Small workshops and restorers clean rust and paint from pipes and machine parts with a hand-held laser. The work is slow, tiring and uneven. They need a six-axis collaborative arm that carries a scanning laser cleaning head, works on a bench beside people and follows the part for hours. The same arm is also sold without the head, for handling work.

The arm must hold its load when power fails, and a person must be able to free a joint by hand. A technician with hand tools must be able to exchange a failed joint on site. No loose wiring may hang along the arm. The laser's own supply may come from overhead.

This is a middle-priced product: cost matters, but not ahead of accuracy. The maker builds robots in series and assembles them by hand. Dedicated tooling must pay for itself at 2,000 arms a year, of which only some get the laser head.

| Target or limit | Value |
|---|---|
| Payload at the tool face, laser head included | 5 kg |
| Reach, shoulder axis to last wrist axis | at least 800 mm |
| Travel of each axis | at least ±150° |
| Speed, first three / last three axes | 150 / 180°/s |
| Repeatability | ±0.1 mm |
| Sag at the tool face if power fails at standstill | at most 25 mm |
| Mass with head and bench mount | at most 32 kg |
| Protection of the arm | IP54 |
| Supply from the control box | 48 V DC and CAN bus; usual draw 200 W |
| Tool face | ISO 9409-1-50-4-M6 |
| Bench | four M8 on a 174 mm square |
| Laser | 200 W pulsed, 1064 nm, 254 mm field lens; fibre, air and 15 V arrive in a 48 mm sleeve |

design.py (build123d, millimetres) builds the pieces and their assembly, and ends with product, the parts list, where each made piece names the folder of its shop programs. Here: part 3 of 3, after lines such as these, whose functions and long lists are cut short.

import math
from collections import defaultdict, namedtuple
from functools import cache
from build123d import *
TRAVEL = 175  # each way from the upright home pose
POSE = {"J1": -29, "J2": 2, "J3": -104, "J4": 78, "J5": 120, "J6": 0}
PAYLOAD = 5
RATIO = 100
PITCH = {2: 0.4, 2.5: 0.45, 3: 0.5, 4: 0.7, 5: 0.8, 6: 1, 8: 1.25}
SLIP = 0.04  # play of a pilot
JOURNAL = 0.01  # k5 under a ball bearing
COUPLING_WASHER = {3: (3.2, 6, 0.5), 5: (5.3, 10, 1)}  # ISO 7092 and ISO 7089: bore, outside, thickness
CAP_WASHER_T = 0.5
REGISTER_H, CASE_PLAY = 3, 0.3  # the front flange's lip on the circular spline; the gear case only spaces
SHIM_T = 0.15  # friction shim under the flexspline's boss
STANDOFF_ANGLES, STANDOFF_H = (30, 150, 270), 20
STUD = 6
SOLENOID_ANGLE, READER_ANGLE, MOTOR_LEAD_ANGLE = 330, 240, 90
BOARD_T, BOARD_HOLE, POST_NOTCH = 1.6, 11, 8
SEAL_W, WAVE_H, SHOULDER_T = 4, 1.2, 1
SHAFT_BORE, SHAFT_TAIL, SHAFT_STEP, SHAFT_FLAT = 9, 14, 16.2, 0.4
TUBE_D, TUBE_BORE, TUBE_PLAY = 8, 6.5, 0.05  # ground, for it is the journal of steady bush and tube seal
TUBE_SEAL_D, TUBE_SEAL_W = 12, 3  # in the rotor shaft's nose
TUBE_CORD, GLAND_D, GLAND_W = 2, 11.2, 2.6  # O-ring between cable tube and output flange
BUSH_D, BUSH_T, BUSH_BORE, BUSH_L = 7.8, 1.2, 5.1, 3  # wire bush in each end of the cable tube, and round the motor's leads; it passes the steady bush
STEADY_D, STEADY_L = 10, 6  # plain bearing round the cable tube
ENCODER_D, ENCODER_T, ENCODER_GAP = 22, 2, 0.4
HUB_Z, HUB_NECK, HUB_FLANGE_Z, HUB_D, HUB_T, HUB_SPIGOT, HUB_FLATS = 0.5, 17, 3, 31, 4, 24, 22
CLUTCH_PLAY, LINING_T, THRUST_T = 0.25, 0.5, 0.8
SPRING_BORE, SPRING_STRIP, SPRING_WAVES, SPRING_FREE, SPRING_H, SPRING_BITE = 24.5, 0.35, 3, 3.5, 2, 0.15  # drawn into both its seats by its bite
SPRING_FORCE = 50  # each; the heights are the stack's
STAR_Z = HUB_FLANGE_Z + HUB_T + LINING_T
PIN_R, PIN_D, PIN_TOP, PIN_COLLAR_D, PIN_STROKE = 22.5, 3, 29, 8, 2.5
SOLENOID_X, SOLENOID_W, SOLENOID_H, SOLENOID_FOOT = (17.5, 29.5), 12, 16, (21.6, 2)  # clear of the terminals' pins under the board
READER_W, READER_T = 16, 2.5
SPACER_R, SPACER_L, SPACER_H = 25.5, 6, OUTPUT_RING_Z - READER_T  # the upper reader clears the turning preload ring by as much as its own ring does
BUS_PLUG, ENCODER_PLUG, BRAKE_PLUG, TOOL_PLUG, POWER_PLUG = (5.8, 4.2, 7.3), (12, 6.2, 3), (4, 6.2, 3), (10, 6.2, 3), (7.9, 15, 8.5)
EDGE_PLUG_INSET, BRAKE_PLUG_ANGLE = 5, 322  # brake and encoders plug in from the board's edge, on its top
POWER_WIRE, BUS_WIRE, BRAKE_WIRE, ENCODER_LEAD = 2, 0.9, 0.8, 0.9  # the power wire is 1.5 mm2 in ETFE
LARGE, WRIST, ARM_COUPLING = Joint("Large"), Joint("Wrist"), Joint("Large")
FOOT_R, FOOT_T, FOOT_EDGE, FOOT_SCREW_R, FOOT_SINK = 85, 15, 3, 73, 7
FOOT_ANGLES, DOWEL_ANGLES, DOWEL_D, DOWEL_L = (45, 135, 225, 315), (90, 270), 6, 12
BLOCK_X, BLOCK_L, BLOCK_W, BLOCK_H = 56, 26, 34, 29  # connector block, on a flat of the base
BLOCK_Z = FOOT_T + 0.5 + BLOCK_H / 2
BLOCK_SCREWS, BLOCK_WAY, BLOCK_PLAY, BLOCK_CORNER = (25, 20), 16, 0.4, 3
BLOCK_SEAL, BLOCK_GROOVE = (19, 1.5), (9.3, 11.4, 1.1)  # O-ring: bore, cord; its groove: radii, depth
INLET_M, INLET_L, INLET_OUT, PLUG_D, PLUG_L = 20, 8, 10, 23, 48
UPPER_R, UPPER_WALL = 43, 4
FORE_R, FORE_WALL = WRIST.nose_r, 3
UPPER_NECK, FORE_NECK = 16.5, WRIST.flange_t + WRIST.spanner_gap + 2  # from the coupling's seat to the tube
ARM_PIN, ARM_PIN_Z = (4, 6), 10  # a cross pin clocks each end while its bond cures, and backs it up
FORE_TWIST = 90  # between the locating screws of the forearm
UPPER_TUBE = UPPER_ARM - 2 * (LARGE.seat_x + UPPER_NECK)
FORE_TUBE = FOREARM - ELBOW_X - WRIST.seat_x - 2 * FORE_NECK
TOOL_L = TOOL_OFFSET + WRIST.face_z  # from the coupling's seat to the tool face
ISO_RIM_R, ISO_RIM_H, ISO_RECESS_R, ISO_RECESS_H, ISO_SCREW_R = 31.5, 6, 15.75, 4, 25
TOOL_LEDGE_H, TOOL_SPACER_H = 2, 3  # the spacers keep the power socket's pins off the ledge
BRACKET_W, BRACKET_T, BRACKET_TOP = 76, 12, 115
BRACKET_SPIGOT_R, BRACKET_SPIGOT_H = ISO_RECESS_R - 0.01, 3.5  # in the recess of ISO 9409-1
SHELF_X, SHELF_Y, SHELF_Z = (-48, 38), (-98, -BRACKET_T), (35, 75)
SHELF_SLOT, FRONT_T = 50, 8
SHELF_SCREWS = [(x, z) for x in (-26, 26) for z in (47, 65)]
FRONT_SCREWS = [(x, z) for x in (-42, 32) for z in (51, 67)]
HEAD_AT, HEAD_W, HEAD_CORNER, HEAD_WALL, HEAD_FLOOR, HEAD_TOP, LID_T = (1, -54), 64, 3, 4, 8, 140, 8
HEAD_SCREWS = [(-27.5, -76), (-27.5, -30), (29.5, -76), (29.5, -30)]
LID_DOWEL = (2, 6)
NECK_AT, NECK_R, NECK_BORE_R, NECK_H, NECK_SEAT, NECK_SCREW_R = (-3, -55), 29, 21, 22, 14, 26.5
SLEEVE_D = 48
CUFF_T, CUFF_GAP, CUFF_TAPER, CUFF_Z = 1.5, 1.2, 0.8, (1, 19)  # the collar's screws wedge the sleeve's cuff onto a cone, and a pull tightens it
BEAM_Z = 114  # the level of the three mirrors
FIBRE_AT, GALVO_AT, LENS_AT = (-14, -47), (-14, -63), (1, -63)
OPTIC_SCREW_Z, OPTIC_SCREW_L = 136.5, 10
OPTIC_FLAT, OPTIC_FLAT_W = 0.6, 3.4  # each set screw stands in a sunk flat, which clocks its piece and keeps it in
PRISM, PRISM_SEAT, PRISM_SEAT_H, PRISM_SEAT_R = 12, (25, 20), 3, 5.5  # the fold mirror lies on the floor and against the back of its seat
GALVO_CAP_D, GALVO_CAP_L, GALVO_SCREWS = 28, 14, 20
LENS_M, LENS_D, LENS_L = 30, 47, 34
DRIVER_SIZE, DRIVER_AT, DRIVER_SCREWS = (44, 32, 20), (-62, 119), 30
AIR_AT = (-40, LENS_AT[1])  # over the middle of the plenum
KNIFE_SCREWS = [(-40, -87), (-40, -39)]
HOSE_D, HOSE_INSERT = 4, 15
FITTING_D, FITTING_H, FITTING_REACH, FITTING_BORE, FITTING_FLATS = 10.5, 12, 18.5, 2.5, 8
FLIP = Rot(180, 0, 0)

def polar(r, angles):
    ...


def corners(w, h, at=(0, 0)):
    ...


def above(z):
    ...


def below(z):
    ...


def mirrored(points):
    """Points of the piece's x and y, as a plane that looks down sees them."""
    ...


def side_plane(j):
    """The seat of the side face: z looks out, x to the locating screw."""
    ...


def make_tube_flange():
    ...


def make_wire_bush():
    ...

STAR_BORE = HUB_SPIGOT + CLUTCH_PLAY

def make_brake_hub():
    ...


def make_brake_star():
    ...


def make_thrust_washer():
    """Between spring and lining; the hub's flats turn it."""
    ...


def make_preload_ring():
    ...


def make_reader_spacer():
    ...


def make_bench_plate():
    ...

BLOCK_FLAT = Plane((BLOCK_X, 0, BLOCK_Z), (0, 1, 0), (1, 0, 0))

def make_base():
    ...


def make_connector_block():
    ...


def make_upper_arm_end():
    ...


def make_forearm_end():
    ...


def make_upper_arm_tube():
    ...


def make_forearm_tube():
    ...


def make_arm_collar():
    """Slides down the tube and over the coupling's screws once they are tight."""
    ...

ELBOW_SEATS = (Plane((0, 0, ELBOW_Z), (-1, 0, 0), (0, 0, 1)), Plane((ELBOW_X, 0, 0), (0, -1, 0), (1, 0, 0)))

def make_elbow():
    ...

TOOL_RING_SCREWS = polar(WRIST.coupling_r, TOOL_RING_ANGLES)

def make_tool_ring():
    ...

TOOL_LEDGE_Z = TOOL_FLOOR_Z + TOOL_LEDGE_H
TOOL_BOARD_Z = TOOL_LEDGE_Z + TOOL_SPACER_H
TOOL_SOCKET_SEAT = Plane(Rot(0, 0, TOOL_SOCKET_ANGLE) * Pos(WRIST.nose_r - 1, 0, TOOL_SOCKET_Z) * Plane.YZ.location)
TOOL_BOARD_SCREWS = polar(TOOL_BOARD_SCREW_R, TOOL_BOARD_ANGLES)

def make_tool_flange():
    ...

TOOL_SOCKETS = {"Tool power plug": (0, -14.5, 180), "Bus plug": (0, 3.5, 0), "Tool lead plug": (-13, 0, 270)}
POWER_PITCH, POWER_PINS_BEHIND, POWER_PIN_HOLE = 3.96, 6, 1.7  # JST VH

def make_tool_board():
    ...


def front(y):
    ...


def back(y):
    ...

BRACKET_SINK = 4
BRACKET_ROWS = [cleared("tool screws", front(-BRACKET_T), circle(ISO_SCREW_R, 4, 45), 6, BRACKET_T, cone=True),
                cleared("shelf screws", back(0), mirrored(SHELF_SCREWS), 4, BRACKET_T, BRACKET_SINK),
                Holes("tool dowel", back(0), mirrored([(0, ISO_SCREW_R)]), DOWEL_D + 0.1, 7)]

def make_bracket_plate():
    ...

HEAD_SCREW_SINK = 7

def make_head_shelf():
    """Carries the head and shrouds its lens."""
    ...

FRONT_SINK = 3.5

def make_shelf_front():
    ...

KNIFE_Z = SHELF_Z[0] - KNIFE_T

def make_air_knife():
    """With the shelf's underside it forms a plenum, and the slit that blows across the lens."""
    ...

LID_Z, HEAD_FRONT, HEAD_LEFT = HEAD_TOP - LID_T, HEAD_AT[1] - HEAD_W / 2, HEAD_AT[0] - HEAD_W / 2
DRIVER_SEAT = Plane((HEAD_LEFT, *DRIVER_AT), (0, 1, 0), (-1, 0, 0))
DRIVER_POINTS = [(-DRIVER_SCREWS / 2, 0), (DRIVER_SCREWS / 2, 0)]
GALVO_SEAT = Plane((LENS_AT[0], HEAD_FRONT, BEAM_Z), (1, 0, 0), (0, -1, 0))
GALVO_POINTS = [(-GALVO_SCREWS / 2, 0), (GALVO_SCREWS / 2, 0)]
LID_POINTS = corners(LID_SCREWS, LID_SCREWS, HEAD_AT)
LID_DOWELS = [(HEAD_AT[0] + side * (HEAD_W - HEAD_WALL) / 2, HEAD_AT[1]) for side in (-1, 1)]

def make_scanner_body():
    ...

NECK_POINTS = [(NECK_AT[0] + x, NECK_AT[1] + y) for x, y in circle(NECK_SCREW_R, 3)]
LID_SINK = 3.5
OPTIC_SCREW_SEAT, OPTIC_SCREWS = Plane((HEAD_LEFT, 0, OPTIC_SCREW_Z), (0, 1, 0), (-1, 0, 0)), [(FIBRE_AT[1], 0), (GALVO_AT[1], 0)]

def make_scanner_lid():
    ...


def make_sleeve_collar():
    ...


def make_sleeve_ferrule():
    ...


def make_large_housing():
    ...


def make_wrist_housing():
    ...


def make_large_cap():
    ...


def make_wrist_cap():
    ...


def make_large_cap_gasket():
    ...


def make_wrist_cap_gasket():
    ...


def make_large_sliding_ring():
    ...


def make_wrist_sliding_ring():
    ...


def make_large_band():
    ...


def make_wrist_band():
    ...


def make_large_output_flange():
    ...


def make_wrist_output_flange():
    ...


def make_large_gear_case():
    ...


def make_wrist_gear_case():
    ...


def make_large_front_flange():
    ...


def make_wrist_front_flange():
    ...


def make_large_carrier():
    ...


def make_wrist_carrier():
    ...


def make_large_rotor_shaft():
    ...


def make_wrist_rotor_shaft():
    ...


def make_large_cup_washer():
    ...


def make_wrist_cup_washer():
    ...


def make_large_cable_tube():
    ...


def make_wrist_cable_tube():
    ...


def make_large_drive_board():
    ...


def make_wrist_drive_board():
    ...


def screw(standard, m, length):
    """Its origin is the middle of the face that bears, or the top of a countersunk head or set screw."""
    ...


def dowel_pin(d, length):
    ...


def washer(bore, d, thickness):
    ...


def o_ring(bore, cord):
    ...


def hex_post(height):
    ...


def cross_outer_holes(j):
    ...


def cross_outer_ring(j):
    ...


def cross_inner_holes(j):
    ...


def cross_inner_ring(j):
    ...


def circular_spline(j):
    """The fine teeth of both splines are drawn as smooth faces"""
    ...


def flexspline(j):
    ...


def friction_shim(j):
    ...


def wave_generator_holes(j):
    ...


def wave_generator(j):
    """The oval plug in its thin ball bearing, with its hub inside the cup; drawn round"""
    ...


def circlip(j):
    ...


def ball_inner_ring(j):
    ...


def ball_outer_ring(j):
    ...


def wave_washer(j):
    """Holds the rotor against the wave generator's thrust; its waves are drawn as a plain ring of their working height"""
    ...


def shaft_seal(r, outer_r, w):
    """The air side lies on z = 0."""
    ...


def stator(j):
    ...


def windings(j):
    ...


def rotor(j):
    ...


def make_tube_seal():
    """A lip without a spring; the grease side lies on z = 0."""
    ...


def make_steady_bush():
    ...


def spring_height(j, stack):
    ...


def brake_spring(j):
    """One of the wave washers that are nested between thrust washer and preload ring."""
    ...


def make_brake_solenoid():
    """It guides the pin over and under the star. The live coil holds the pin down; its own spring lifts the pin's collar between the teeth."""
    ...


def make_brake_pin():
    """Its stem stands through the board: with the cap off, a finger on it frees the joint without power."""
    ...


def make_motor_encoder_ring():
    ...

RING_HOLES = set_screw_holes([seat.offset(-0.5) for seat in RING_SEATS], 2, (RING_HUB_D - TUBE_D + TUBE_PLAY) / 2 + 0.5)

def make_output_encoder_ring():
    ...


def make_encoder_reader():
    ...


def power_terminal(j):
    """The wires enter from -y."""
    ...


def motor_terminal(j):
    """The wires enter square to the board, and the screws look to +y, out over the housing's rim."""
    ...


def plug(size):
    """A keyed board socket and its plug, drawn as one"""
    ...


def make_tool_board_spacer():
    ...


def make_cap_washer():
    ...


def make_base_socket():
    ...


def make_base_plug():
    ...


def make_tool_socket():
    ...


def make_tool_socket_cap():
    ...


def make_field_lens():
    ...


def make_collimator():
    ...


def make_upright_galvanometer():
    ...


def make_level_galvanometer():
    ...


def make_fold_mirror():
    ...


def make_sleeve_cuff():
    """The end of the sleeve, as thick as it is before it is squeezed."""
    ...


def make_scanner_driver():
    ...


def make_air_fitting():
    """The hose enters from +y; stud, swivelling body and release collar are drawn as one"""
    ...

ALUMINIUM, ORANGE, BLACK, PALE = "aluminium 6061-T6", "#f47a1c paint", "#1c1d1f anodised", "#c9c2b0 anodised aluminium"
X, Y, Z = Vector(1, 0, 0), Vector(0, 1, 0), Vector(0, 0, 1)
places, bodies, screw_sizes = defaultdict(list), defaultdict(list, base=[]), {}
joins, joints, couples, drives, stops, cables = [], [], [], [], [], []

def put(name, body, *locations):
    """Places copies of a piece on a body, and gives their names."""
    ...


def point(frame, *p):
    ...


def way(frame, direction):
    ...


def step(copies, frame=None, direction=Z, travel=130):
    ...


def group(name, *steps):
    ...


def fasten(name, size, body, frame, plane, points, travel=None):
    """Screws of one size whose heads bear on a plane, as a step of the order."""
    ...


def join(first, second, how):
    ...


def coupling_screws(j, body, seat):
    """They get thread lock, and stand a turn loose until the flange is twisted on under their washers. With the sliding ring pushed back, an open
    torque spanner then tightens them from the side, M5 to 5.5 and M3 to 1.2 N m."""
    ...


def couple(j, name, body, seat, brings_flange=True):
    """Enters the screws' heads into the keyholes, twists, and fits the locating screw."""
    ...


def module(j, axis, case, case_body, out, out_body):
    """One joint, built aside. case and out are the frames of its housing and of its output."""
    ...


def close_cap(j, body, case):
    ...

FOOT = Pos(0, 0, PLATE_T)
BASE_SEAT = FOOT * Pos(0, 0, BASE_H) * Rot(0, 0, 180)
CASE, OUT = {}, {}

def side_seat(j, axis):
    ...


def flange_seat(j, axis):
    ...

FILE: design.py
def stand_on_flange(j, axis, seat):
    OUT[axis] = seat * Pos(0, 0, -j.face_z)
    CASE[axis] = OUT[axis] * Rot(0, 0, POSE[axis])


def stand_on_side(j, axis, seat):
    CASE[axis] = seat * side_plane(j).location.inverse()
    OUT[axis] = CASE[axis] * Rot(0, 0, POSE[axis])


stand_on_flange(LARGE, "J1", BASE_SEAT)
stand_on_flange(LARGE, "J2", side_seat(LARGE, "J1"))
stand_on_side(LARGE, "J3", side_seat(LARGE, "J2") * Pos(0, 0, UPPER_TUBE + 2 * UPPER_NECK) * FLIP)
ELBOW = flange_seat(LARGE, "J3") * ELBOW_SEATS[0].location.inverse()
FORE_SEAT = ELBOW * ELBOW_SEATS[1].location
FORE_LINE = FORE_SEAT * Rot(0, 0, FORE_TWIST)
stand_on_side(WRIST, "J4", FORE_LINE * Pos(0, 0, FORE_TUBE + 2 * FORE_NECK) * FLIP)
stand_on_side(WRIST, "J5", flange_seat(WRIST, "J4"))
stand_on_side(WRIST, "J6", flange_seat(WRIST, "J5"))
TOOL = flange_seat(WRIST, "J6")
HEAD = TOOL * Plane((0, 0, -TOOL_L), (0, 1, 0), (1, 0, 0)).location
INLET = FOOT * BLOCK_FLAT.offset(BLOCK_L).location

# Each axis: its size, the body of its housing and the body of its output
AXES = {"J1": (LARGE, "shoulder", "base"), "J2": (LARGE, "upper arm", "shoulder"), "J3": (LARGE, "upper arm", "forearm"),
        "J4": (WRIST, "forearm", "wrist 1"), "J5": (WRIST, "wrist 1", "wrist 2"), "J6": (WRIST, "wrist 2", "tool")}
LINKS = ["base", "shoulder", "upper arm", "forearm", "wrist 1", "wrist 2", "tool"]


def fit_base():
    plate, socket = put("Bench plate", "base", Pos()), put("Base socket", "base", INLET)
    dowels = put("Dowel", "base", *[FOOT * Pos(*p, -DOWEL_L / 2) for p in polar(FOOT_SCREW_R, DOWEL_ANGLES)])
    for dowel in dowels:
        join([dowel], plate, "press")
    block_at = FOOT * BLOCK_FLAT.location
    return [group("connector block", step(put("Connector block", "base", block_at)), step(put("Block O-ring", "base", block_at * Pos(0, 0, BLOCK_GROOVE[2] / 2)), INLET, -Z, 10)),
            step(plate), step(dowels, FOOT), step(put("Base", "base", FOOT), FOOT),
            fasten("Foot screw", ("ISO4762", 8, 25), "base", FOOT, above(FOOT_T - FOOT_SINK), polar(FOOT_SCREW_R, FOOT_ANGLES), 80),
            step(["@connector block"], INLET),
            fasten("Block screw", ("ISO4762", 3, 25), "base", FOOT, BLOCK_FLAT.offset(19), corners(*BLOCK_SCREWS)),
            step(socket, INLET), step(put("Base plug", "base", INLET), INLET), *coupling_screws(LARGE, "base", BASE_SEAT)]


def pin_end(body, seat, end, tube_r, neck):
    """The cross pin is pressed in from inside while the bond is wet, until it is flush, and touched in with paint."""
    pin = put("Arm pin", body, seat * Pos(tube_r, 0, neck + ARM_PIN_Z) * Rot(0, -90, 0))
    join(pin, end, "press")
    return {"put": pin, "path": [way(seat, -X * (tube_r - ARM_PIN[1])), way(seat, -Z * 40)]}


def fit_upper_arm():
    low, high = side_seat(LARGE, "J2"), side_seat(LARGE, "J3")
    tube = put("Upper arm tube", "upper arm", low * Pos(0, 0, UPPER_NECK))
    steps = [step(tube)]
    for seat in (low, high):
        collar, end = put("Arm collar", "upper arm", seat), put("Upper arm end", "upper arm", seat)
        join(end, tube, "glue")
        join(collar, end, "press")  # it waits on the tube, and is stretched over the flange once the coupling is tight
        steps += [step(collar, seat, -Z, 40), step(end, seat, -Z, 60), pin_end("upper arm", seat, end, UPPER_R, UPPER_NECK)]
    return [group("upper arm", *steps)]


def fit_forearm():
    tube = put("Forearm tube", "forearm", FORE_SEAT * Pos(0, 0, FORE_NECK))
    steps = [step(tube)]
    for seat in (FORE_SEAT, side_seat(WRIST, "J4")):
        end, rubber = put("Forearm end", "forearm", seat), put("Wrist band", "forearm", seat * Pos(0, 0, WRIST.flange_t))
        join(end, tube, "glue")
        steps += [step(end, seat, -Z, 50), pin_end("forearm", seat, end, FORE_R, FORE_NECK),
                  step(rubber, seat, -Z, 20)]  # it waits on the tube, and drops into the spanner gap once the coupling is tight
    return [group("forearm", *steps),
            group("elbow", step(put("Elbow", "forearm", ELBOW)), *coupling_screws(LARGE, "forearm", flange_seat(LARGE, "J3")), *coupling_screws(WRIST, "forearm", FORE_SEAT))]


def fit_tool_end():
    board_at, socket_at = TOOL * Pos(0, 0, TOOL_BOARD_Z), TOOL * TOOL_SOCKET_SEAT.location
    board, plugs = put("Tool board", "tool", board_at), []
    for name, (x, y, turn) in TOOL_SOCKETS.items():
        plugs += put(name, "tool", board_at * Pos(x, y, BOARD_T) * Rot(0, 0, turn))
        join(plugs[-1:], board, "solder")  # the socket only
    return [group("tool board", step(board), step(plugs, TOOL, Z, 15)),
            group("tool end", step(put("Tool flange", "tool", TOOL)), step(put("Tool board spacer", "tool", *[TOOL * Pos(*p, TOOL_LEDGE_Z) for p in TOOL_BOARD_SCREWS]), TOOL),
                  step(["@tool board"], TOOL), fasten("Tool board screw", ("ISO7045", 2, 8), "tool", board_at, above(BOARD_T), TOOL_BOARD_SCREWS),
                  step(put("Tool socket", "tool", socket_at), socket_at), step(put("Tool socket cap", "tool", socket_at), socket_at), step(put("Tool ring", "tool", TOOL), TOOL),
                  fasten("Tool ring screw", ("ISO10642", 2.5, 12), "tool", TOOL, above(0), TOOL_RING_SCREWS), *coupling_screws(WRIST, "tool", TOOL))]


def fit_head():
    def on(name, where=Pos()):
        return put(name, "tool", HEAD * where)

    def small_screws(plane, points):
        return fasten("Head screw", ("ISO4762", 3, 12), "tool", HEAD, plane, points)

    body, lid, mirror, dowel = on("Scanner body"), on("Scanner lid"), on("Fold mirror"), on("Dowel", Pos(0, DOWEL_L / 2, ISO_SCREW_R) * Rot(90, 0, 0))
    collimator, upright = on("Collimator", Pos(*FIBRE_AT, HEAD_TOP)), on("Upright galvanometer", Pos(*GALVO_AT, HEAD_TOP))
    join(mirror, body, "glue")
    join(dowel, ["Tool flange-1"], "press")
    lid_dowels = put("Lid dowel", "tool", *[HEAD * Pos(*p, LID_Z - LID_DOWEL[1] / 2) for p in LID_DOWELS])
    for pin in lid_dowels:
        join([pin], body, "press")
    return [group("scanner lid", step(lid), step(collimator + upright, HEAD),
                  fasten("Optic set screw, thread lock", ("ISO4026", 3, OPTIC_SCREW_L), "tool", HEAD, OPTIC_SCREW_SEAT.offset(-OPTIC_FLAT), OPTIC_SCREWS),
                  *[step(on(f"Sleeve {piece}", Pos(*NECK_AT, HEAD_TOP)), HEAD) for piece in ("ferrule", "cuff", "collar")], small_screws(below(LID_Z + LID_SINK), mirrored(NECK_POINTS))),
            group("head", step(body), step(lid_dowels, HEAD), step(mirror, HEAD), step(on("Level galvanometer", GALVO_SEAT.location), HEAD, -Y), small_screws(GALVO_SEAT.offset(7.5), GALVO_POINTS),
                  step(["@scanner lid"], HEAD), small_screws(above(HEAD_TOP - LID_SINK), LID_POINTS),
                  step(on("Scanner driver", DRIVER_SEAT.location), HEAD, -X), small_screws(DRIVER_SEAT.offset(8), DRIVER_POINTS),
                  step(on("Field lens", Pos(*LENS_AT, SHELF_Z[1])), HEAD, -Z), step(on("Head shelf"), HEAD, -Z),
                  fasten("Scanner screw", ("ISO4762", 3, 40), "tool", HEAD, below(SHELF_Z[0] + HEAD_SCREW_SINK), mirrored(HEAD_SCREWS)),
                  {"put": on("Air fitting", Pos(*AIR_AT, SHELF_Z[1])), "path": [way(HEAD, Z * 6), way(HEAD, -X * 30)]},
                  step(on("Air knife"), HEAD, -Z), small_screws(below(KNIFE_Z), mirrored(KNIFE_SCREWS)),
                  step(on("Shelf front"), HEAD, -Y), small_screws(front(SHELF_Y[0] - FRONT_T + FRONT_SINK), FRONT_SCREWS),
                  step(on("Bracket plate"), HEAD, Y), fasten("Shelf screw", ("ISO4762", 4, 16), "tool", HEAD, back(-BRACKET_SINK), mirrored(SHELF_SCREWS))),
            step(dowel, HEAD, -Y), step(["@head"], HEAD, -Y), fasten("Tool screw", ("ISO10642", 6, 20), "tool", HEAD, front(-BRACKET_T), BRACKET_ROWS[0].points)]


def fit_arm():
    """The order of assembly: the modules and links aside, then from the base outward; the caps go on once the wires are in."""
    order = []
    for (axis, (j, case_body, out_body)), parent, child in zip(AXES.items(), LINKS, LINKS[1:]):
        joints.append({"name": axis, "type": "hinge", "on": parent, "moves": child, "at": point(CASE[axis], 0, 0, j.cross_z + j.cross_w / 2), "axis": way(CASE[axis], Z),
                       "range": [-TRAVEL - POSE[axis], TRAVEL - POSE[axis]]})  # within it, the controller also keeps the links off each other and off the bench
        order += module(j, axis, CASE[axis], case_body, OUT[axis], out_body)
    return [*order, *fit_upper_arm(), *fit_forearm(), *fit_tool_end(), *fit_base(),
            *couple(LARGE, "J1", "base", BASE_SEAT),
            *couple(LARGE, "J2", "shoulder", side_seat(LARGE, "J1")),
            *couple(LARGE, "upper arm", "upper arm", side_seat(LARGE, "J2")),
            *couple(LARGE, "J3", "upper arm", side_seat(LARGE, "J3"), False),
            *couple(LARGE, "elbow", "forearm", flange_seat(LARGE, "J3"), False),
            *couple(WRIST, "forearm", "forearm", FORE_SEAT),
            *couple(WRIST, "J4", "forearm", side_seat(WRIST, "J4"), False),
            *couple(WRIST, "J5", "wrist 1", side_seat(WRIST, "J5"), False),
            *couple(WRIST, "J6", "wrist 2", side_seat(WRIST, "J6"), False),
            *couple(WRIST, "tool end", "tool", TOOL, False),
            *[s for axis, (j, body, _) in AXES.items() for s in close_cap(j, body, CASE[axis])],
            *fit_head()]


# ================================================================ cables
WIRES = (("red plastic", True, -1), ("black plastic", True, 1), ("blue plastic", False, -1), ("white plastic", False, 1))  # colour, power or bus, side
BEND = 3.4  # bend radius over diameter
BUS_PITCH = 1.25


def via(body, frame, *stations):
    return [[body, point(frame, *p), way(frame, Vector(heading).normalized())] for p, heading in stations]


def backward(stations):
    return [[body, p, [-v for v in heading]] for body, p, heading in stations[::-1]]


def cable(d, finish, stations):
    cables.append({"d": d, "finish": finish, "through": stations})


def in_tube(power, side):
    return (0, 1.1 * side) if power else (1.5 * side, 0)


def tube_leg(axis, d, power, side):
    """From a joint's board down through its cable tube, in which the wire twists as the joint turns."""
    j, case_body, out_body = AXES[axis]
    top, r, (x, y) = j.board_z + BOARD_T, BEND * d, in_tube(power, side)
    if power:
        mouth, pole, level = j.terminals[1][0] + j.terminal[1] / 2, side * j.terminal_pitch / 2, top + j.terminal_entry
        start = [((mouth - 2, pole, level), X), ((mouth, pole, level), X), ((-r, y, top + 1 + r), X), ((x, y, top + 1), -Z)]
    else:
        pole, at, level = side * BUS_PITCH / 2, j.bus_plugs[1][1], top + BUS_PLUG[2]
        start = [((pole, at, level), Z), ((pole, at + r, level + r), Y), ((pole, -r, level + r), Y), ((x, y, level), -Z)]
    return via(case_body, CASE[axis], *start, ((x, y, j.carrier_z), -Z)) + via(out_body, OUT[axis], ((x, y, j.cup_z), -Z), ((x, y, j.face_z + 5), -Z))


def side_leg(axis, d, power, side):
    """From the middle of a side face through its window, and up past the edge of the board."""
    j, body, _ = AXES[axis]
    top, r, (z, y), floor = j.board_z + BOARD_T, BEND * d, in_tube(power, side), j.body_r - 0.3 + d / 2
    lane = 1.1 * side - 2 if power else 0.6 * side + 2.4
    if power:
        mouth, pole, level = j.terminals[0][0] + j.terminal[1] / 2, j.terminals[0][1] + side * j.terminal_pitch / 2, top + j.terminal_entry
        end = [((j.wire_x, pole, level - r), Z), ((j.wire_x - r, pole, level), -X), ((mouth - 2, pole, level), -X)]
    else:
        at, pole, level = j.bus_plugs[0][0], j.bus_plugs[0][1] + side * BUS_PITCH / 2, top + BUS_PLUG[2]
        end = [((j.wire_x, pole, j.board_z), Z), ((j.wire_x, pole, level), Z), ((j.wire_x - r, pole, level + r), -X), ((at + r, pole, level + r), -X), ((at, pole, level), -Z)]
    return via(body, CASE[axis], ((floor + r, -y, z), -X), ((floor, -y, z + r), Z), ((floor, lane, j.rings[0] + j.rib), Z), ((j.wire_x + 1, lane, j.rings[1] + 4), Z), *end)


def along_link(body, seat, length, power, side):
    x, y = in_tube(power, side)
    return via(body, seat, ((x, y, 20), Z), ((-y, x, length / 2), Z), ((x, -y, length - 20), Z))


def edge_lead(axis, d, colour, angle, r, y, z):
    """From a unit on the carrier, up round the board's edge, into its plug."""
    j, body, _ = AXES[axis]
    mouth, level, bend = j.carrier_r - EDGE_PLUG_INSET + BRAKE_PLUG[1] / 2, STANDOFF_H + BOARD_T + BRAKE_PLUG[2] / 2, BEND * d
    cable(d, colour, via(body, CASE[axis] * Pos(0, 0, j.carrier_z) * Rot(0, 0, angle), ((r, y, z), X), ((mouth, y, z), X), ((mouth + bend, y, z + bend), Z),
                         ((mouth + bend, y, level - bend), Z), ((mouth, y, level), -X)))

def lay_joint_leads(axis):
    j, body, _ = AXES[axis]
    crown = j.stack_z + j.stack + j.winding - (0 if j is LARGE else 0.8)
    for k, colour in enumerate(("black plastic", "yellow plastic", "red plastic"), -1):
        lane = (j.lead_r + (-0.7 if k else 1.3), 1.2 * k) if j is LARGE else (j.stator_r - j.winding_rim + 0.5, 1.45 * k)
        cable(j.motor_wire, colour, via(body, CASE[axis] * Rot(0, 0, MOTOR_LEAD_ANGLE), ((*lane, crown), Z), ((*lane, j.carrier_z + BUSH_T), Z),
                                        ((j.lead_r, j.terminal_pitch * k, j.board_z - j.motor_terminal[2] + 2), Z)))
    for y, colour in ((-0.5, "red plastic"), (0.5, "black plastic")):
        edge_lead(axis, BRAKE_WIRE, colour, BRAKE_PLUG_ANGLE, SOLENOID_X[1] + 0.2, y, SOLENOID_H - 3)
    for y, z in ((-2.5, 0), (2.5, READER_T + SPACER_H)):
        edge_lead(axis, ENCODER_LEAD, "black plastic", READER_ANGLE, SPACER_R + SPACER_L / 2, y, z + READER_T / 2)


def lay_cables():
    for colour, power, side in WIRES:
        d = POWER_WIRE if power else BUS_WIRE
        kind, (x, y) = (power, side), in_tube(power, side)
        inlet = via("base", FOOT, ((BLOCK_X + BLOCK_L - INLET_L, -2 * y, BLOCK_Z - 2 * x), -X), ((15, -y, BLOCK_Z - x), -X))
        tool_x, tool_y, _ = TOOL_SOCKETS["Tool power plug" if power else "Bus plug"]
        if power:
            pole, level = tool_x - side * POWER_PITCH / 2, TOOL_BOARD_Z + BOARD_T + POWER_PLUG[2] / 2
            tool = via("tool", TOOL, ((pole, 0, level + BEND * d), -Z), ((pole, tool_y + POWER_PLUG[1] / 2, level), -Y))
        else:
            tool = via("tool", TOOL, ((tool_x + side * BUS_PITCH / 2, tool_y, TOOL_BOARD_Z + BOARD_T + BUS_PLUG[2]), -Z))
        cable(d, colour, inlet + backward(tube_leg("J1", d, *kind)))
        cable(d, colour, tube_leg("J2", d, *kind) + side_leg("J1", d, *kind))
        cable(d, colour, backward(side_leg("J2", d, *kind)) + along_link("upper arm", side_seat(LARGE, "J2"), UPPER_TUBE + 2 * UPPER_NECK, *kind) + side_leg("J3", d, *kind))
        cable(d, colour, tube_leg("J3", d, *kind) + along_link("forearm", FORE_LINE, FORE_TUBE + 2 * FORE_NECK, *kind) + side_leg("J4", d, *kind))
        cable(d, colour, tube_leg("J4", d, *kind) + side_leg("J5", d, *kind))
        cable(d, colour, tube_leg("J5", d, *kind) + side_leg("J6", d, *kind))
        cable(d, colour, tube_leg("J6", d, *kind) + tool)
    for axis in AXES:
        lay_joint_leads(axis)
    cable(2.5, "grey plastic", via("tool", TOOL, ((TOOL_SOCKETS["Tool lead plug"][0] - TOOL_PLUG[1] / 2, 0, TOOL_BOARD_Z + BOARD_T + TOOL_PLUG[2] / 2), -X), (point(TOOL_SOCKET_SEAT.location, 0, 0, -6), TOOL_SOCKET_SEAT.z_dir)))
    cable(10, "black rubber", via("base", INLET, ((0, 0, PLUG_L), Z)) + via("base", Pos(), ((260, 0, 5), X)))
    # The head is fed from above: the sleeve holds fibre, scanner cable and air hose. Its far end hangs from overhead, but moves with the head here
    (x, y), mouth, top = NECK_AT, HEAD_TOP + NECK_H, DRIVER_AT[1] + DRIVER_SIZE[1] / 2
    left = HEAD_LEFT - DRIVER_SIZE[2] / 2
    cable(SLEEVE_D, "black fabric", via("tool", HEAD, ((x, y, mouth), Z), ((x, y, mouth + 20), Z), ((x, y, 340), Z),
                                        ((45, y, 485), (0.58, 0, 1)), ((92, y, 565), (0.58, 0, 1))))
    cable(4, "black plastic", via("tool", HEAD, ((left, y, top), Z), ((left, y, mouth - 5), Z), ((x - 12, y, mouth + 45), Z)))
    cable(2, "black plastic", via("tool", HEAD, ((*GALVO_AT, HEAD_TOP + NECK_SEAT - 2), Z), ((*GALVO_AT, mouth), Z),
                                  (((GALVO_AT[0] + left) / 2, GALVO_AT[1], mouth + 11), -X), ((left, GALVO_AT[1], mouth), -Z), ((left, GALVO_AT[1], top), -Z)))
    cable(2, "black plastic", via("tool", HEAD, ((LENS_AT[0] - GALVO_CAP_D / 2, HEAD_FRONT - 8, BEAM_Z), -X), ((left + 10, HEAD_FRONT - 8, BEAM_Z), -X),
                                  ((left, DRIVER_AT[0] - DRIVER_SIZE[0] / 2, BEAM_Z), Y)))
    (air_x, air_y), level = AIR_AT, SHELF_Z[1] + FITTING_H
    cable(HOSE_D, "black plastic", via("tool", HEAD, ((air_x, air_y + FITTING_REACH - HOSE_INSERT, level), Y), ((air_x, -48, level), Y), ((air_x, -28, level + 20), Z),
                                       ((air_x, -28, HEAD_TOP), Z), ((x - 8, y + 8, mouth + 45), Z)))


# ================================================================ the list of pieces
def made(name, material, finish):
    return {name: {"folder": name.lower().replace(" ", "_"), "material": material, "finish": finish}}


def bought(name, what, material, finish, grams, **more):
    return {name: {"bought": what, "material": material, "finish": finish, "grams": grams, **more}}


def thread(male, m, start, end, pitch=None):
    return {"male": male, "d": m, "pitch": pitch or PITCH[m], "from": [0, 0, start], "to": [0, 0, end]}


def threads(rows):
    return [{"male": False, "d": row.thread[0], "pitch": row.thread[1], "from": point(row.plane.location, *p, 0), "to": point(row.plane.location, *p, -row.thread[2])}
            for row in rows if row.thread for p in row.points]


def joint_pieces(j):
    def pick(large, wrist):
        return large if j is LARGE else wrist

    n, steel = j.name, "bearing steel"
    gear = f"strain wave reducer, cup component set {j.frame}, {RATIO} to 1, {j.rated} N m, wave generator bored {2 * j.wave_r}"
    motor = pick("frameless torque motor 85 x 23, bore 51, 2.4 N m, wound for 2600 rpm at 48 V", "frameless torque motor 50 x 14, bore 26, 0.42 N m, 3800 rpm at 48 V")
    cross = f"bolted crossed roller bearing with lip seal for strain wave gear {j.frame}, " + pick("110 x 17, static 40 kN", "68 x 11, static 9 kN")
    terminal = f"pitch {j.terminal_pitch}, 160 V, {j.terminal_amps} A"
    return {
        **made(f"{n} housing", "aluminium A380", ORANGE),
        **made(f"{n} cap", "PC-ABS", "#26272a plastic"),
        **made(f"{n} cap gasket", "foam", "black rubber"),
        **made(f"{n} sliding ring", "acetal (POM)", "black plastic"),
        **made(f"{n} band", "rubber NBR", "black rubber"),
        **made(f"{n} output flange", ALUMINIUM, BLACK),
        **made(f"{n} gear case", ALUMINIUM, "aluminium"),
        **made(f"{n} front flange", ALUMINIUM, "aluminium"),
        **made(f"{n} carrier", ALUMINIUM, "aluminium"),
        **made(f"{n} rotor shaft", "steel C45", "steel"),
        **made(f"{n} cup washer", "steel C45", "steel"),
        **made(f"{n} cable tube", "stainless steel 304", "stainless steel"),
        **made(f"{n} drive board", "FR4", "green"),
        **bought(f"{n} circular spline", gear, "cast iron", "grey steel", pick(375, 75)),
        **bought(f"{n} flexspline", gear, "alloy steel", "bright steel", pick(178, 30)),
        **bought(f"{n} wave generator", gear, steel, "bright steel", pick(267, 45), threads=threads(wave_generator_holes(j))),
        **bought(f"{n} friction shim", f"diamond-coated friction shim {2 * j.boss_bore_r:g} x {2 * j.boss_r:g} x {SHIM_T} for strain wave gear {j.frame}, friction 0.6", "spring steel", "grey steel", pick(1.7, 0.5)),
        **bought(f"{n} stator", motor, "electrical steel", "grey steel", pick(291, 69)),
        **bought(f"{n} windings", motor, "copper wire", "copper", pick(173, 45)),
        **bought(f"{n} rotor", motor, "magnets on steel", "nickel", pick(191, 49)),
        **bought(f"{n} output bearing outer ring", cross, steel, "ground steel", pick(410, 155), threads=threads(cross_outer_holes(j))),
        **bought(f"{n} output bearing inner ring", cross, steel, "ground steel", pick(710, 120), threads=threads(cross_inner_holes(j))),
        f"{n} rotor bearing inner ring": {"bought": f"BEARING {j.ball_name}"},
        f"{n} rotor bearing outer ring": {"bought": f"BEARING {j.ball_name}"},
        **bought(f"{n} shaft seal", f"rotary shaft seal {2 * j.journal_r:g} x {2 * j.seal_r:g} x {SEAL_W}, type A, nbr", "rubber", "black rubber", pick(4.2, 2.3)),
        **bought(f"{n} wave washer", f"wave spring washer for bearing {j.ball_name}, {pick(200, 60)} N", "spring steel", "bright steel", pick(1.1, 0.4), flexible=True),
        **bought(f"{n} circlip", f"shaft circlip DIN 471 {2 * j.wave_r} x {j.clip_t}, groove {2 * j.clip_groove_r:g} x {j.clip_slot}", "spring steel", "blackened steel", pick(1.3, 0.6), flexible=True),
        **bought(f"{n} brake spring", f"wave spring washer {SPRING_BORE} x {HUB_D} x {SPRING_STRIP}, free height {spring_height(j, SPRING_FREE):g}, {SPRING_FORCE} N at {spring_height(j, SPRING_H):g}",
                 "spring steel", "bright steel", 0.8, flexible=True),
        **bought(f"{n} cap post", f"male-female hexagon standoff M3 x {j.post_h} + {STUD}, 5.5 across flats, brass", "brass", "nickel", pick(6.6, 6.2),
                 threads=[thread(True, 3, -0.75, -STUD), thread(False, 3, j.post_h, j.post_h - STUD)]),
        **bought(f"{n} power terminal", f"board screw terminal, 2 poles, {terminal}", "PA6", "#5fb56a plastic", pick(2.4, 1.2)),
        **bought(f"{n} motor terminal", f"board screw terminal, 3 poles, upright entry, {terminal}", "PA6", "#5fb56a plastic", pick(3.6, 1.8)),
    }


def list_pieces():
    solenoid, encoder = f"spring-applied pin brake solenoid with release stem, 12 V, 2 W, stroke {PIN_STROKE}, holds 5 N m", f"magnetic encoder ring and reader {ENCODER_D}, absolute 18 bit"
    galvo = "galvanometer scanner with 1064 nm mirror, 14 mm body, 15 V"
    return {
        **joint_pieces(LARGE),
        **joint_pieces(WRIST),
        **made("Tube flange", ALUMINIUM, "aluminium"),
        **made("Wire bush", "PA6", "white plastic"),
        **made("Brake hub", "free-cutting steel 11SMnPb30", "steel"),
        **made("Brake star", "steel C45", "blackened steel"),
        **made("Thrust washer", "steel C45", "blackened steel"),
        **made("Preload ring", "steel C45", "steel"),
        **made("Reader spacer", ALUMINIUM, "aluminium"),
        **made("Bench plate", ALUMINIUM, "aluminium"),
        **made("Base", "aluminium A356", "#1c1d1f paint"),
        **made("Connector block", ALUMINIUM, BLACK),
        **made("Upper arm tube", ALUMINIUM, ORANGE),
        **made("Upper arm end", ALUMINIUM, BLACK),
        **made("Arm collar", "TPU", "#202123 plastic"),
        **made("Elbow", "aluminium A356", ORANGE),
        **made("Forearm tube", ALUMINIUM, ORANGE),
        **made("Forearm end", ALUMINIUM, BLACK),
        **made("Tool ring", ALUMINIUM, BLACK),
        **made("Tool flange", ALUMINIUM, BLACK),
        **made("Tool board", "FR4", "green"),
        **made("Bracket plate", ALUMINIUM, PALE),
        **made("Head shelf", ALUMINIUM, PALE),
        **made("Shelf front", ALUMINIUM, PALE),
        **made("Air knife", ALUMINIUM, BLACK),
        **made("Scanner body", ALUMINIUM, "#34383c anodised aluminium"),
        **made("Scanner lid", ALUMINIUM, "#34383c anodised aluminium"),
        **made("Sleeve collar", ALUMINIUM, "#d0202c anodised aluminium"),
        **made("Sleeve ferrule", ALUMINIUM, "aluminium"),
        **bought("Sleeve cuff", f"rubber end of the protective sleeve {SLEEVE_D}, wall {CUFF_T}", "rubber", "black rubber", 5.5),
        **bought("Steady bush", f"wrapped plain bush {TUBE_D} x {STEADY_D} x {STEADY_L}, PTFE lined", "steel", "bronze", 1.3),
        **bought("Tube seal", f"rotary grease seal {TUBE_D} x {TUBE_SEAL_D} x {TUBE_SEAL_W}, type G, nbr", "rubber", "black rubber", 0.5),
        **bought("Brake lining", f"dry friction washer {STAR_BORE} x {HUB_D} x {LINING_T}, friction 0.35", "aramid in phenolic resin", "brown plastic", 0.3),
        **bought("Coupling washer M3", "small plain washer ISO 7092 M3, 3.2 x 6 x 0.5, 300 HV", "steel", "blackened steel", 0.08),
        **bought("Brake solenoid", solenoid, "steel", "zinc steel", 14),
        **bought("Brake pin", solenoid, "hardened steel", "bright steel", 1),
        **bought("Motor encoder ring", encoder, "steel", "dark grey steel", 2.3),
        **bought("Output encoder ring", encoder, "steel", "dark grey steel", 7.3, threads=threads(RING_HOLES)),
        **bought("Encoder reader", encoder, "FR4", "black plastic", 2),
        **bought("Board standoff", f"male-female hexagon standoff M3 x {STANDOFF_H} + {STUD}, 5.5 across flats, brass", "brass", "nickel", 4,
                 threads=[thread(True, 3, -0.75, -STUD), thread(False, 3, STANDOFF_H, STANDOFF_H - STUD)]),
        **bought("Cap washer", f"sealing washer M3, 3.1 x 6 x {CAP_WASHER_T}, nylon", "PA6", "black plastic", 0.02),
        **bought("Tool board spacer", f"round spacer M2, 2.2 x 5 x {TOOL_SPACER_H}, nylon", "PA6", "white plastic", 0.05),
        **bought("Bus plug", "JST GH socket and latching plug, 2 pins, 1 A", "PA6", "white plastic", 0.2),
        **bought("Encoder plug", "JST SH side-entry socket and keyed plug, 10 pins, 1 A", "PA6", "white plastic", 0.3),
        **bought("Brake plug", "JST SH side-entry socket and keyed plug, 2 pins, 1 A", "PA6", "white plastic", 0.1),
        **bought("Tool power plug", "JST VH side-entry socket and latching plug, 2 pins, 250 V, 10 A", "PA6", "white plastic", 1.3),
        **bought("Tool lead plug", "JST SH socket and keyed plug, 8 pins, 1 A", "PA6", "white plastic", 0.3),
        **bought("Base socket", "circular panel socket M20, 4 pins, 48 V 25 A and CAN", "brass", "nickel", 25, threads=[thread(True, INLET_M, 0, -INLET_L, 1), thread(True, INLET_M, 2.5, INLET_OUT, 1)]),
        **bought("Base plug", "circular cable plug M20, 4 pins, 48 V 25 A and CAN", "brass", "nickel", 60, threads=[thread(False, INLET_M, 3.5, INLET_OUT, 1)]),
        **bought("Tool socket", "circular panel connector M8, 8 pins, 30 V 1.5 A", "brass", "nickel", 5, threads=[thread(True, 8, 0, -6, 0.5), thread(True, 8, 2, 8, 1)]),
        **bought("Tool socket cap", "knurled dust cap for an M8 connector", "aluminium", BLACK, 2, threads=[thread(False, 8, 2.5, 8, 1)]),
        **bought("Field lens", f"F-theta field lens 1064 nm, 254 mm, M{LENS_M} x 1", "glass in aluminium", BLACK, 150, threads=[thread(True, LENS_M, 0, 6, 1)]),
        **bought("Collimator", "fibre collimator 1064 nm, 200 W pulsed, 14 mm body", "stainless steel", "stainless steel", 30),
        **bought("Upright galvanometer", galvo + ", plain", "steel", "black paint", 30),
        **bought("Level galvanometer", galvo + ", flanged", "steel", "black paint", 55),
        **bought("Fold mirror", f"prism mirror 1064 nm, {PRISM} x {PRISM} x {PRISM}", "glass", "chrome", 3),
        **bought("Scanner driver", "two-axis galvanometer driver, 15 V 3 A", "aluminium", "black paint", 60),
        **bought("Air fitting", "push-in fitting M5 for 4 mm hose, angled, 10 bar", "brass", "black plastic", 5, threads=[thread(True, 5, 0, -4)]),
        "Dowel": {"bought": f"ISO2338 {DOWEL_D}x{DOWEL_L}"},
        "Lid dowel": {"bought": "ISO2338 {}x{}".format(*LID_DOWEL)},
        "Arm pin": {"bought": "ISO2338 {}x{}".format(*ARM_PIN), "finish": ORANGE},
        "Coupling washer M5": {"bought": "ISO7089 M5", "finish": "blackened steel"},
        "Tube O-ring": {"bought": f"ORING {TUBE_D}x{TUBE_CORD}"},
        "Block O-ring": {"bought": "ORING {}x{}".format(*BLOCK_SEAL)},
        **{name: {"bought": f"{standard} M{m}x{length}", "finish": "zinc steel" if standard == "ISO7045" or m < 3 else "blackened steel"} for name, (standard, m, length) in screw_sizes.items()},
    }


def fit(r, z, size):
    return {"at": [0, 0, z], "d": 2 * r, "size": size}


def joint_tolerances(j):
    """The registers that keep reducer, rotor and stator in line: the rotor's front bearing lies within 0.02 of the circular spline's axis."""
    return {f"{j.name} housing": {"features": [fit(j.bore_r, j.spline_z, "H7"), fit(j.stator_r + SLIP / 2, j.stack_z + 5, "H7")]},
            f"{j.name} front flange": {"features": [fit(j.bore_r - JOURNAL, j.front_z, "js6"), fit(j.register_r, j.front_z - REGISTER_H / 2, "H6")]},
            f"{j.name} cable tube": {"features": [fit((TUBE_D - TUBE_PLAY) / 2, j.tube_l / 2, "js6")]}}


def copies(name, piece=None):
    piece = piece or screw(*screw_sizes[name])
    return [place * piece for place in places[name]]


if __name__ == "__main__":
    order = fit_arm()
    lay_cables()
    assembly = Compound(children=[
        *copies("Large housing", make_large_housing()),  # Large housing
        *copies("Large cap", make_large_cap()),  # Large cap
        *copies("Large cap gasket", make_large_cap_gasket()),  # Large cap gasket
        *copies("Large sliding ring", make_large_sliding_ring()),  # Large sliding ring
        *copies("Large band", make_large_band()),  # Large band
        *copies("Large output flange", make_large_output_flange()),  # Large output flange
        *copies("Large gear case", make_large_gear_case()),  # Large gear case
        *copies("Large front flange", make_large_front_flange()),  # Large front flange
        *copies("Large carrier", make_large_carrier()),  # Large carrier
        *copies("Large rotor shaft", make_large_rotor_shaft()),  # Large rotor shaft
        *copies("Large cup washer", make_large_cup_washer()),  # Large cup washer
        *copies("Large cable tube", make_large_cable_tube()),  # Large cable tube
        *copies("Large drive board", make_large_drive_board()),  # Large drive board
        *copies("Large circular spline", circular_spline(LARGE)),  # Large circular spline
        *copies("Large flexspline", flexspline(LARGE)),  # Large flexspline
        *copies("Large wave generator", wave_generator(LARGE)),  # Large wave generator
        *copies("Large friction shim", friction_shim(LARGE)),  # Large friction shim
        *copies("Large stator", stator(LARGE)),  # Large stator
        *copies("Large windings", windings(LARGE)),  # Large windings
        *copies("Large rotor", rotor(LARGE)),  # Large rotor
        *copies("Large output bearing outer ring", cross_outer_ring(LARGE)),  # Large output bearing outer ring
        *copies("Large output bearing inner ring", cross_inner_ring(LARGE)),  # Large output bearing inner ring
        *copies("Large rotor bearing inner ring", ball_inner_ring(LARGE)),  # Large rotor bearing inner ring
        *copies("Large rotor bearing outer ring", ball_outer_ring(LARGE)),  # Large rotor bearing outer ring
        *copies("Large shaft seal", shaft_seal(LARGE.journal_r, LARGE.seal_r, SEAL_W)),  # Large shaft seal
        *copies("Large wave washer", wave_washer(LARGE)),  # Large wave washer
        *copies("Large circlip", circlip(LARGE)),  # Large circlip
        *copies("Large brake spring", brake_spring(LARGE)),  # Large brake spring
        *copies("Large cap post", hex_post(LARGE.post_h)),  # Large cap post
        *copies("Large power terminal", power_terminal(LARGE)),  # Large power terminal
        *copies("Large motor terminal", motor_terminal(LARGE)),  # Large motor terminal
        *copies("Wrist housing", make_wrist_housing()),  # Wrist housing
        *copies("Wrist cap", make_wrist_cap()),  # Wrist cap
        *copies("Wrist cap gasket", make_wrist_cap_gasket()),  # Wrist cap gasket
        *copies("Wrist sliding ring", make_wrist_sliding_ring()),  # Wrist sliding ring
        *copies("Wrist band", make_wrist_band()),  # Wrist band
        *copies("Wrist output flange", make_wrist_output_flange()),  # Wrist output flange
        *copies("Wrist gear case", make_wrist_gear_case()),  # Wrist gear case
        *copies("Wrist front flange", make_wrist_front_flange()),  # Wrist front flange
        *copies("Wrist carrier", make_wrist_carrier()),  # Wrist carrier
        *copies("Wrist rotor shaft", make_wrist_rotor_shaft()),  # Wrist rotor shaft
        *copies("Wrist cup washer", make_wrist_cup_washer()),  # Wrist cup washer
        *copies("Wrist cable tube", make_wrist_cable_tube()),  # Wrist cable tube
        *copies("Wrist drive board", make_wrist_drive_board()),  # Wrist drive board
        *copies("Wrist circular spline", circular_spline(WRIST)),  # Wrist circular spline
        *copies("Wrist flexspline", flexspline(WRIST)),  # Wrist flexspline
        *copies("Wrist wave generator", wave_generator(WRIST)),  # Wrist wave generator
        *copies("Wrist friction shim", friction_shim(WRIST)),  # Wrist friction shim
        *copies("Wrist stator", stator(WRIST)),  # Wrist stator
        *copies("Wrist windings", windings(WRIST)),  # Wrist windings
        *copies("Wrist rotor", rotor(WRIST)),  # Wrist rotor
        *copies("Wrist output bearing outer ring", cross_outer_ring(WRIST)),  # Wrist output bearing outer ring
        *copies("Wrist output bearing inner ring", cross_inner_ring(WRIST)),  # Wrist output bearing inner ring
        *copies("Wrist rotor bearing inner ring", ball_inner_ring(WRIST)),  # Wrist rotor bearing inner ring
        *copies("Wrist rotor bearing outer ring", ball_outer_ring(WRIST)),  # Wrist rotor bearing outer ring
        *copies("Wrist shaft seal", shaft_seal(WRIST.journal_r, WRIST.seal_r, SEAL_W)),  # Wrist shaft seal
        *copies("Wrist wave washer", wave_washer(WRIST)),  # Wrist wave washer
        *copies("Wrist circlip", circlip(WRIST)),  # Wrist circlip
        *copies("Wrist brake spring", brake_spring(WRIST)),  # Wrist brake spring
        *copies("Wrist cap post", hex_post(WRIST.post_h)),  # Wrist cap post
        *copies("Wrist power terminal", power_terminal(WRIST)),  # Wrist power terminal
        *copies("Wrist motor terminal", motor_terminal(WRIST)),  # Wrist motor terminal
        *copies("Tube flange", make_tube_flange()),  # Tube flange
        *copies("Wire bush", make_wire_bush()),  # Wire bush
        *copies("Brake hub", make_brake_hub()),  # Brake hub
        *copies("Brake star", make_brake_star()),  # Brake star
        *copies("Thrust washer", make_thrust_washer()),  # Thrust washer
        *copies("Preload ring", make_preload_ring()),  # Preload ring
        *copies("Reader spacer", make_reader_spacer()),  # Reader spacer
        *copies("Bench plate", make_bench_plate()),  # Bench plate
        *copies("Base", make_base()),  # Base
        *copies("Connector block", make_connector_block()),  # Connector block
        *copies("Upper arm tube", make_upper_arm_tube()),  # Upper arm tube
        *copies("Upper arm end", make_upper_arm_end()),  # Upper arm end
        *copies("Arm collar", make_arm_collar()),  # Arm collar
        *copies("Elbow", make_elbow()),  # Elbow
        *copies("Forearm tube", make_forearm_tube()),  # Forearm tube
        *copies("Forearm end", make_forearm_end()),  # Forearm end
        *copies("Tool ring", make_tool_ring()),  # Tool ring
        *copies("Tool flange", make_tool_flange()),  # Tool flange
        *copies("Tool board", make_tool_board()),  # Tool board
        *copies("Bracket plate", make_bracket_plate()),  # Bracket plate
        *copies("Head shelf", make_head_shelf()),  # Head shelf
        *copies("Shelf front", make_shelf_front()),  # Shelf front
        *copies("Air knife", make_air_knife()),  # Air knife
        *copies("Scanner body", make_scanner_body()),  # Scanner body
        *copies("Scanner lid", make_scanner_lid()),  # Scanner lid
        *copies("Sleeve collar", make_sleeve_collar()),  # Sleeve collar
        *copies("Sleeve ferrule", make_sleeve_ferrule()),  # Sleeve ferrule
        *copies("Sleeve cuff", make_sleeve_cuff()),  # Sleeve cuff
        *copies("Steady bush", make_steady_bush()),  # Steady bush
        *copies("Tube seal", make_tube_seal()),  # Tube seal
        *copies("Tube O-ring", o_ring(TUBE_D, TUBE_CORD)),  # Tube O-ring
        *copies("Block O-ring", o_ring(*BLOCK_SEAL)),  # Block O-ring
        *copies("Brake lining", washer(STAR_BORE, HUB_D, LINING_T)),  # Brake lining
        *copies("Brake solenoid", make_brake_solenoid()),  # Brake solenoid
        *copies("Brake pin", make_brake_pin()),  # Brake pin
        *copies("Motor encoder ring", make_motor_encoder_ring()),  # Motor encoder ring
        *copies("Output encoder ring", make_output_encoder_ring()),  # Output encoder ring
        *copies("Encoder reader", make_encoder_reader()),  # Encoder reader
        *copies("Board standoff", hex_post(STANDOFF_H)),  # Board standoff
        *copies("Cap washer", make_cap_washer()),  # Cap washer
        *copies("Tool board spacer", make_tool_board_spacer()),  # Tool board spacer
        *copies("Bus plug", plug(BUS_PLUG)),  # Bus plug
        *copies("Encoder plug", plug(ENCODER_PLUG)),  # Encoder plug
        *copies("Brake plug", plug(BRAKE_PLUG)),  # Brake plug
        *copies("Tool power plug", plug(POWER_PLUG)),  # Tool power plug
        *copies("Tool lead plug", plug(TOOL_PLUG)),  # Tool lead plug
        *copies("Base socket", make_base_socket()),  # Base socket
        *copies("Base plug", make_base_plug()),  # Base plug
        *copies("Tool socket", make_tool_socket()),  # Tool socket
        *copies("Tool socket cap", make_tool_socket_cap()),  # Tool socket cap
        *copies("Field lens", make_field_lens()),  # Field lens
        *copies("Collimator", make_collimator()),  # Collimator
        *copies("Upright galvanometer", make_upright_galvanometer()),  # Upright galvanometer
        *copies("Level galvanometer", make_level_galvanometer()),  # Level galvanometer
        *copies("Fold mirror", make_fold_mirror()),  # Fold mirror
        *copies("Scanner driver", make_scanner_driver()),  # Scanner driver
        *copies("Air fitting", make_air_fitting()),  # Air fitting
        *copies("Dowel", dowel_pin(DOWEL_D, DOWEL_L)),  # Dowel
        *copies("Lid dowel", dowel_pin(*LID_DOWEL)),  # Lid dowel
        *copies("Arm pin", dowel_pin(*ARM_PIN)),  # Arm pin
        *copies("Coupling washer M5", washer(*COUPLING_WASHER[5])),  # Coupling washer M5
        *copies("Coupling washer M3", washer(*COUPLING_WASHER[3])),  # Coupling washer M3
        *copies("Large set screw, thread lock"),  # Large set screw, thread lock
        *copies("Large flexspline screw, thread lock"),  # Large flexspline screw, thread lock
        *copies("Large cartridge screw"),  # Large cartridge screw
        *copies("Large gear screw"),  # Large gear screw
        *copies("Carrier screw"),  # Carrier screw
        *copies("Preload screw, thread lock"),  # Preload screw, thread lock
        *copies("Hub set screw, thread lock"),  # Hub set screw, thread lock
        *copies("Ring set screw, thread lock"),  # Ring set screw, thread lock
        *copies("Solenoid screw"),  # Solenoid screw
        *copies("Large flange screw, thread lock"),  # Large flange screw, thread lock
        *copies("Tube screw, thread lock"),  # Tube screw, thread lock
        *copies("Reader screw"),  # Reader screw
        *copies("Board screw"),  # Board screw
        *copies("Large coupling screw"),  # Large coupling screw
        *copies("Upper arm coupling screw"),  # Upper arm coupling screw
        *copies("Wrist set screw, thread lock"),  # Wrist set screw, thread lock
        *copies("Wrist flexspline screw, thread lock"),  # Wrist flexspline screw, thread lock
        *copies("Wrist cartridge screw"),  # Wrist cartridge screw
        *copies("Wrist gear screw"),  # Wrist gear screw
        *copies("Wrist flange screw, thread lock"),  # Wrist flange screw, thread lock
        *copies("Wrist coupling screw"),  # Wrist coupling screw
        *copies("Tool board screw"),  # Tool board screw
        *copies("Tool ring screw"),  # Tool ring screw
        *copies("Foot screw"),  # Foot screw
        *copies("Block screw"),  # Block screw
        *copies("Locating screw, thread lock"),  # Locating screw, thread lock
        *copies("Cap screw"),  # Cap screw
        *copies("Optic set screw, thread lock"),  # Optic set screw, thread lock
        *copies("Head screw"),  # Head screw
        *copies("Scanner screw"),  # Scanner screw
        *copies("Shelf screw"),  # Shelf screw
        *copies("Tool screw"),  # Tool screw
    ])

    product = {
        "name": "Six-axis collaborative robot arm with laser cleaning head",
        "yearly": 2000,  # arms; fewer of them get this head, bracket and bench plate
        "pieces": list_pieces(),
        "bodies": bodies,
        "joins": joins,
        "joints": joints,
        "stops": stops,
        "couples": couples,
        "drives": drives,
        "tools": [{"on": "Tool flange-1", "at": point(HEAD, 0, 0, 0), "payload_kg": PAYLOAD}],  # the rating at the flange, of which bracket and head are a part
        # Rails: 48 V, 25 A peak, from a slow 16 A fuse in the controller's cabinet by the base socket; red and black run from terminal to terminal through all six joints to the tool board.
        #   They are 1.5 mm2 all the way, which that fuse protects; beyond J3 the peak is 16 A, and the tool board has a 1 A fuse behind its plug.
        #   Each drive board makes 12 V, 1 A (gate drivers, brake) and 3.3 V, 0.6 A (controller, encoders, CAN); the tool board makes 24 V, 0.8 A for the tool socket, and 3.3 V.
        # Motors: a three-phase bridge on the joint's own board, three leads to the motor terminal, 14 A rated and 21 A peak (wrist: 4 and 5 A); phase current is measured, and tells a collision.
        # Brakes: a low-side switch with its diode, two leads to the brake plug; without power the spring sets the pin.
        # Encoders: the motor's and the output's reader, a lead each to the encoder plug.
        # Bus: CAN, blue and white, from bus plug to bus plug; it ends in the tool board's 120 ohms.
        # Stop: the button on the pendant opens the cabinet's two contactors in the 48 V and the laser's interlock; their back contacts put the cabinet's 2 ohm braking resistor
        #   across the arm's rail, so that a coasting motor cannot hold it above 39 V. Under 40 V each drive board shuts its 12 V off, whatever its controller does:
        #   the gate drivers go dead and the brake sets. In work, the cabinet's chopper feeds the same resistor from 52 V.
        # Head: 15 V, 3 A, fibre and air come from the laser's own cabinet through the sleeve; the scanner driver has a lead to each galvanometer.
        "cables": cables,  # the bus wires are a twisted pair
        "order": order,  # each joint's wires are threaded through its tube before they get their plugs, and fed through each coupling before the twist
        "tolerances": {**joint_tolerances(LARGE), **joint_tolerances(WRIST), "Brake hub": {"features": [fit(SHAFT_TAIL / 2, STAR_Z, "H7")]},
                       "Tool flange": {"features": [fit(ISO_RECESS_R, ISO_RECESS_H / 2 - TOOL_L, "H7")]},
                       "Bracket plate": {"features": [{"at": [BRACKET_SPIGOT_R, BRACKET_SPIGOT_H / 2, 0], "size": "h7"}]}},
        "show": [{"move": dict(zip(AXES, angles)), "seconds": seconds} for angles, seconds in (
            ((4, -9, 13, 17, -5, 6), 0.5),
            ((31, 5, -1, 16, -31, 0), 1),
            ((32, 16, -13, 3, -32, 0), 0.5),
            ((50, 19, -17, 3, -50, 20), 0.6),
            ((-130, 10, 14, 24, -30, 0), 1.9),
            ((0, 0, 0, 0, 0, 0), 1.5))],
        "stands": False,
        "mounted": ["Bench plate-1"],  # by four M8 screws that are left out with the bench
        # 24 kg of arm; the 2.1 kg of the bench plate and the 1.7 kg of bracket and head are estimates
        "spec": {"grams": 27800, "volts": 48, "watts": 200, "ip": 54, "mates": [["Tool flange-1", "PCD 50"]]},
    }
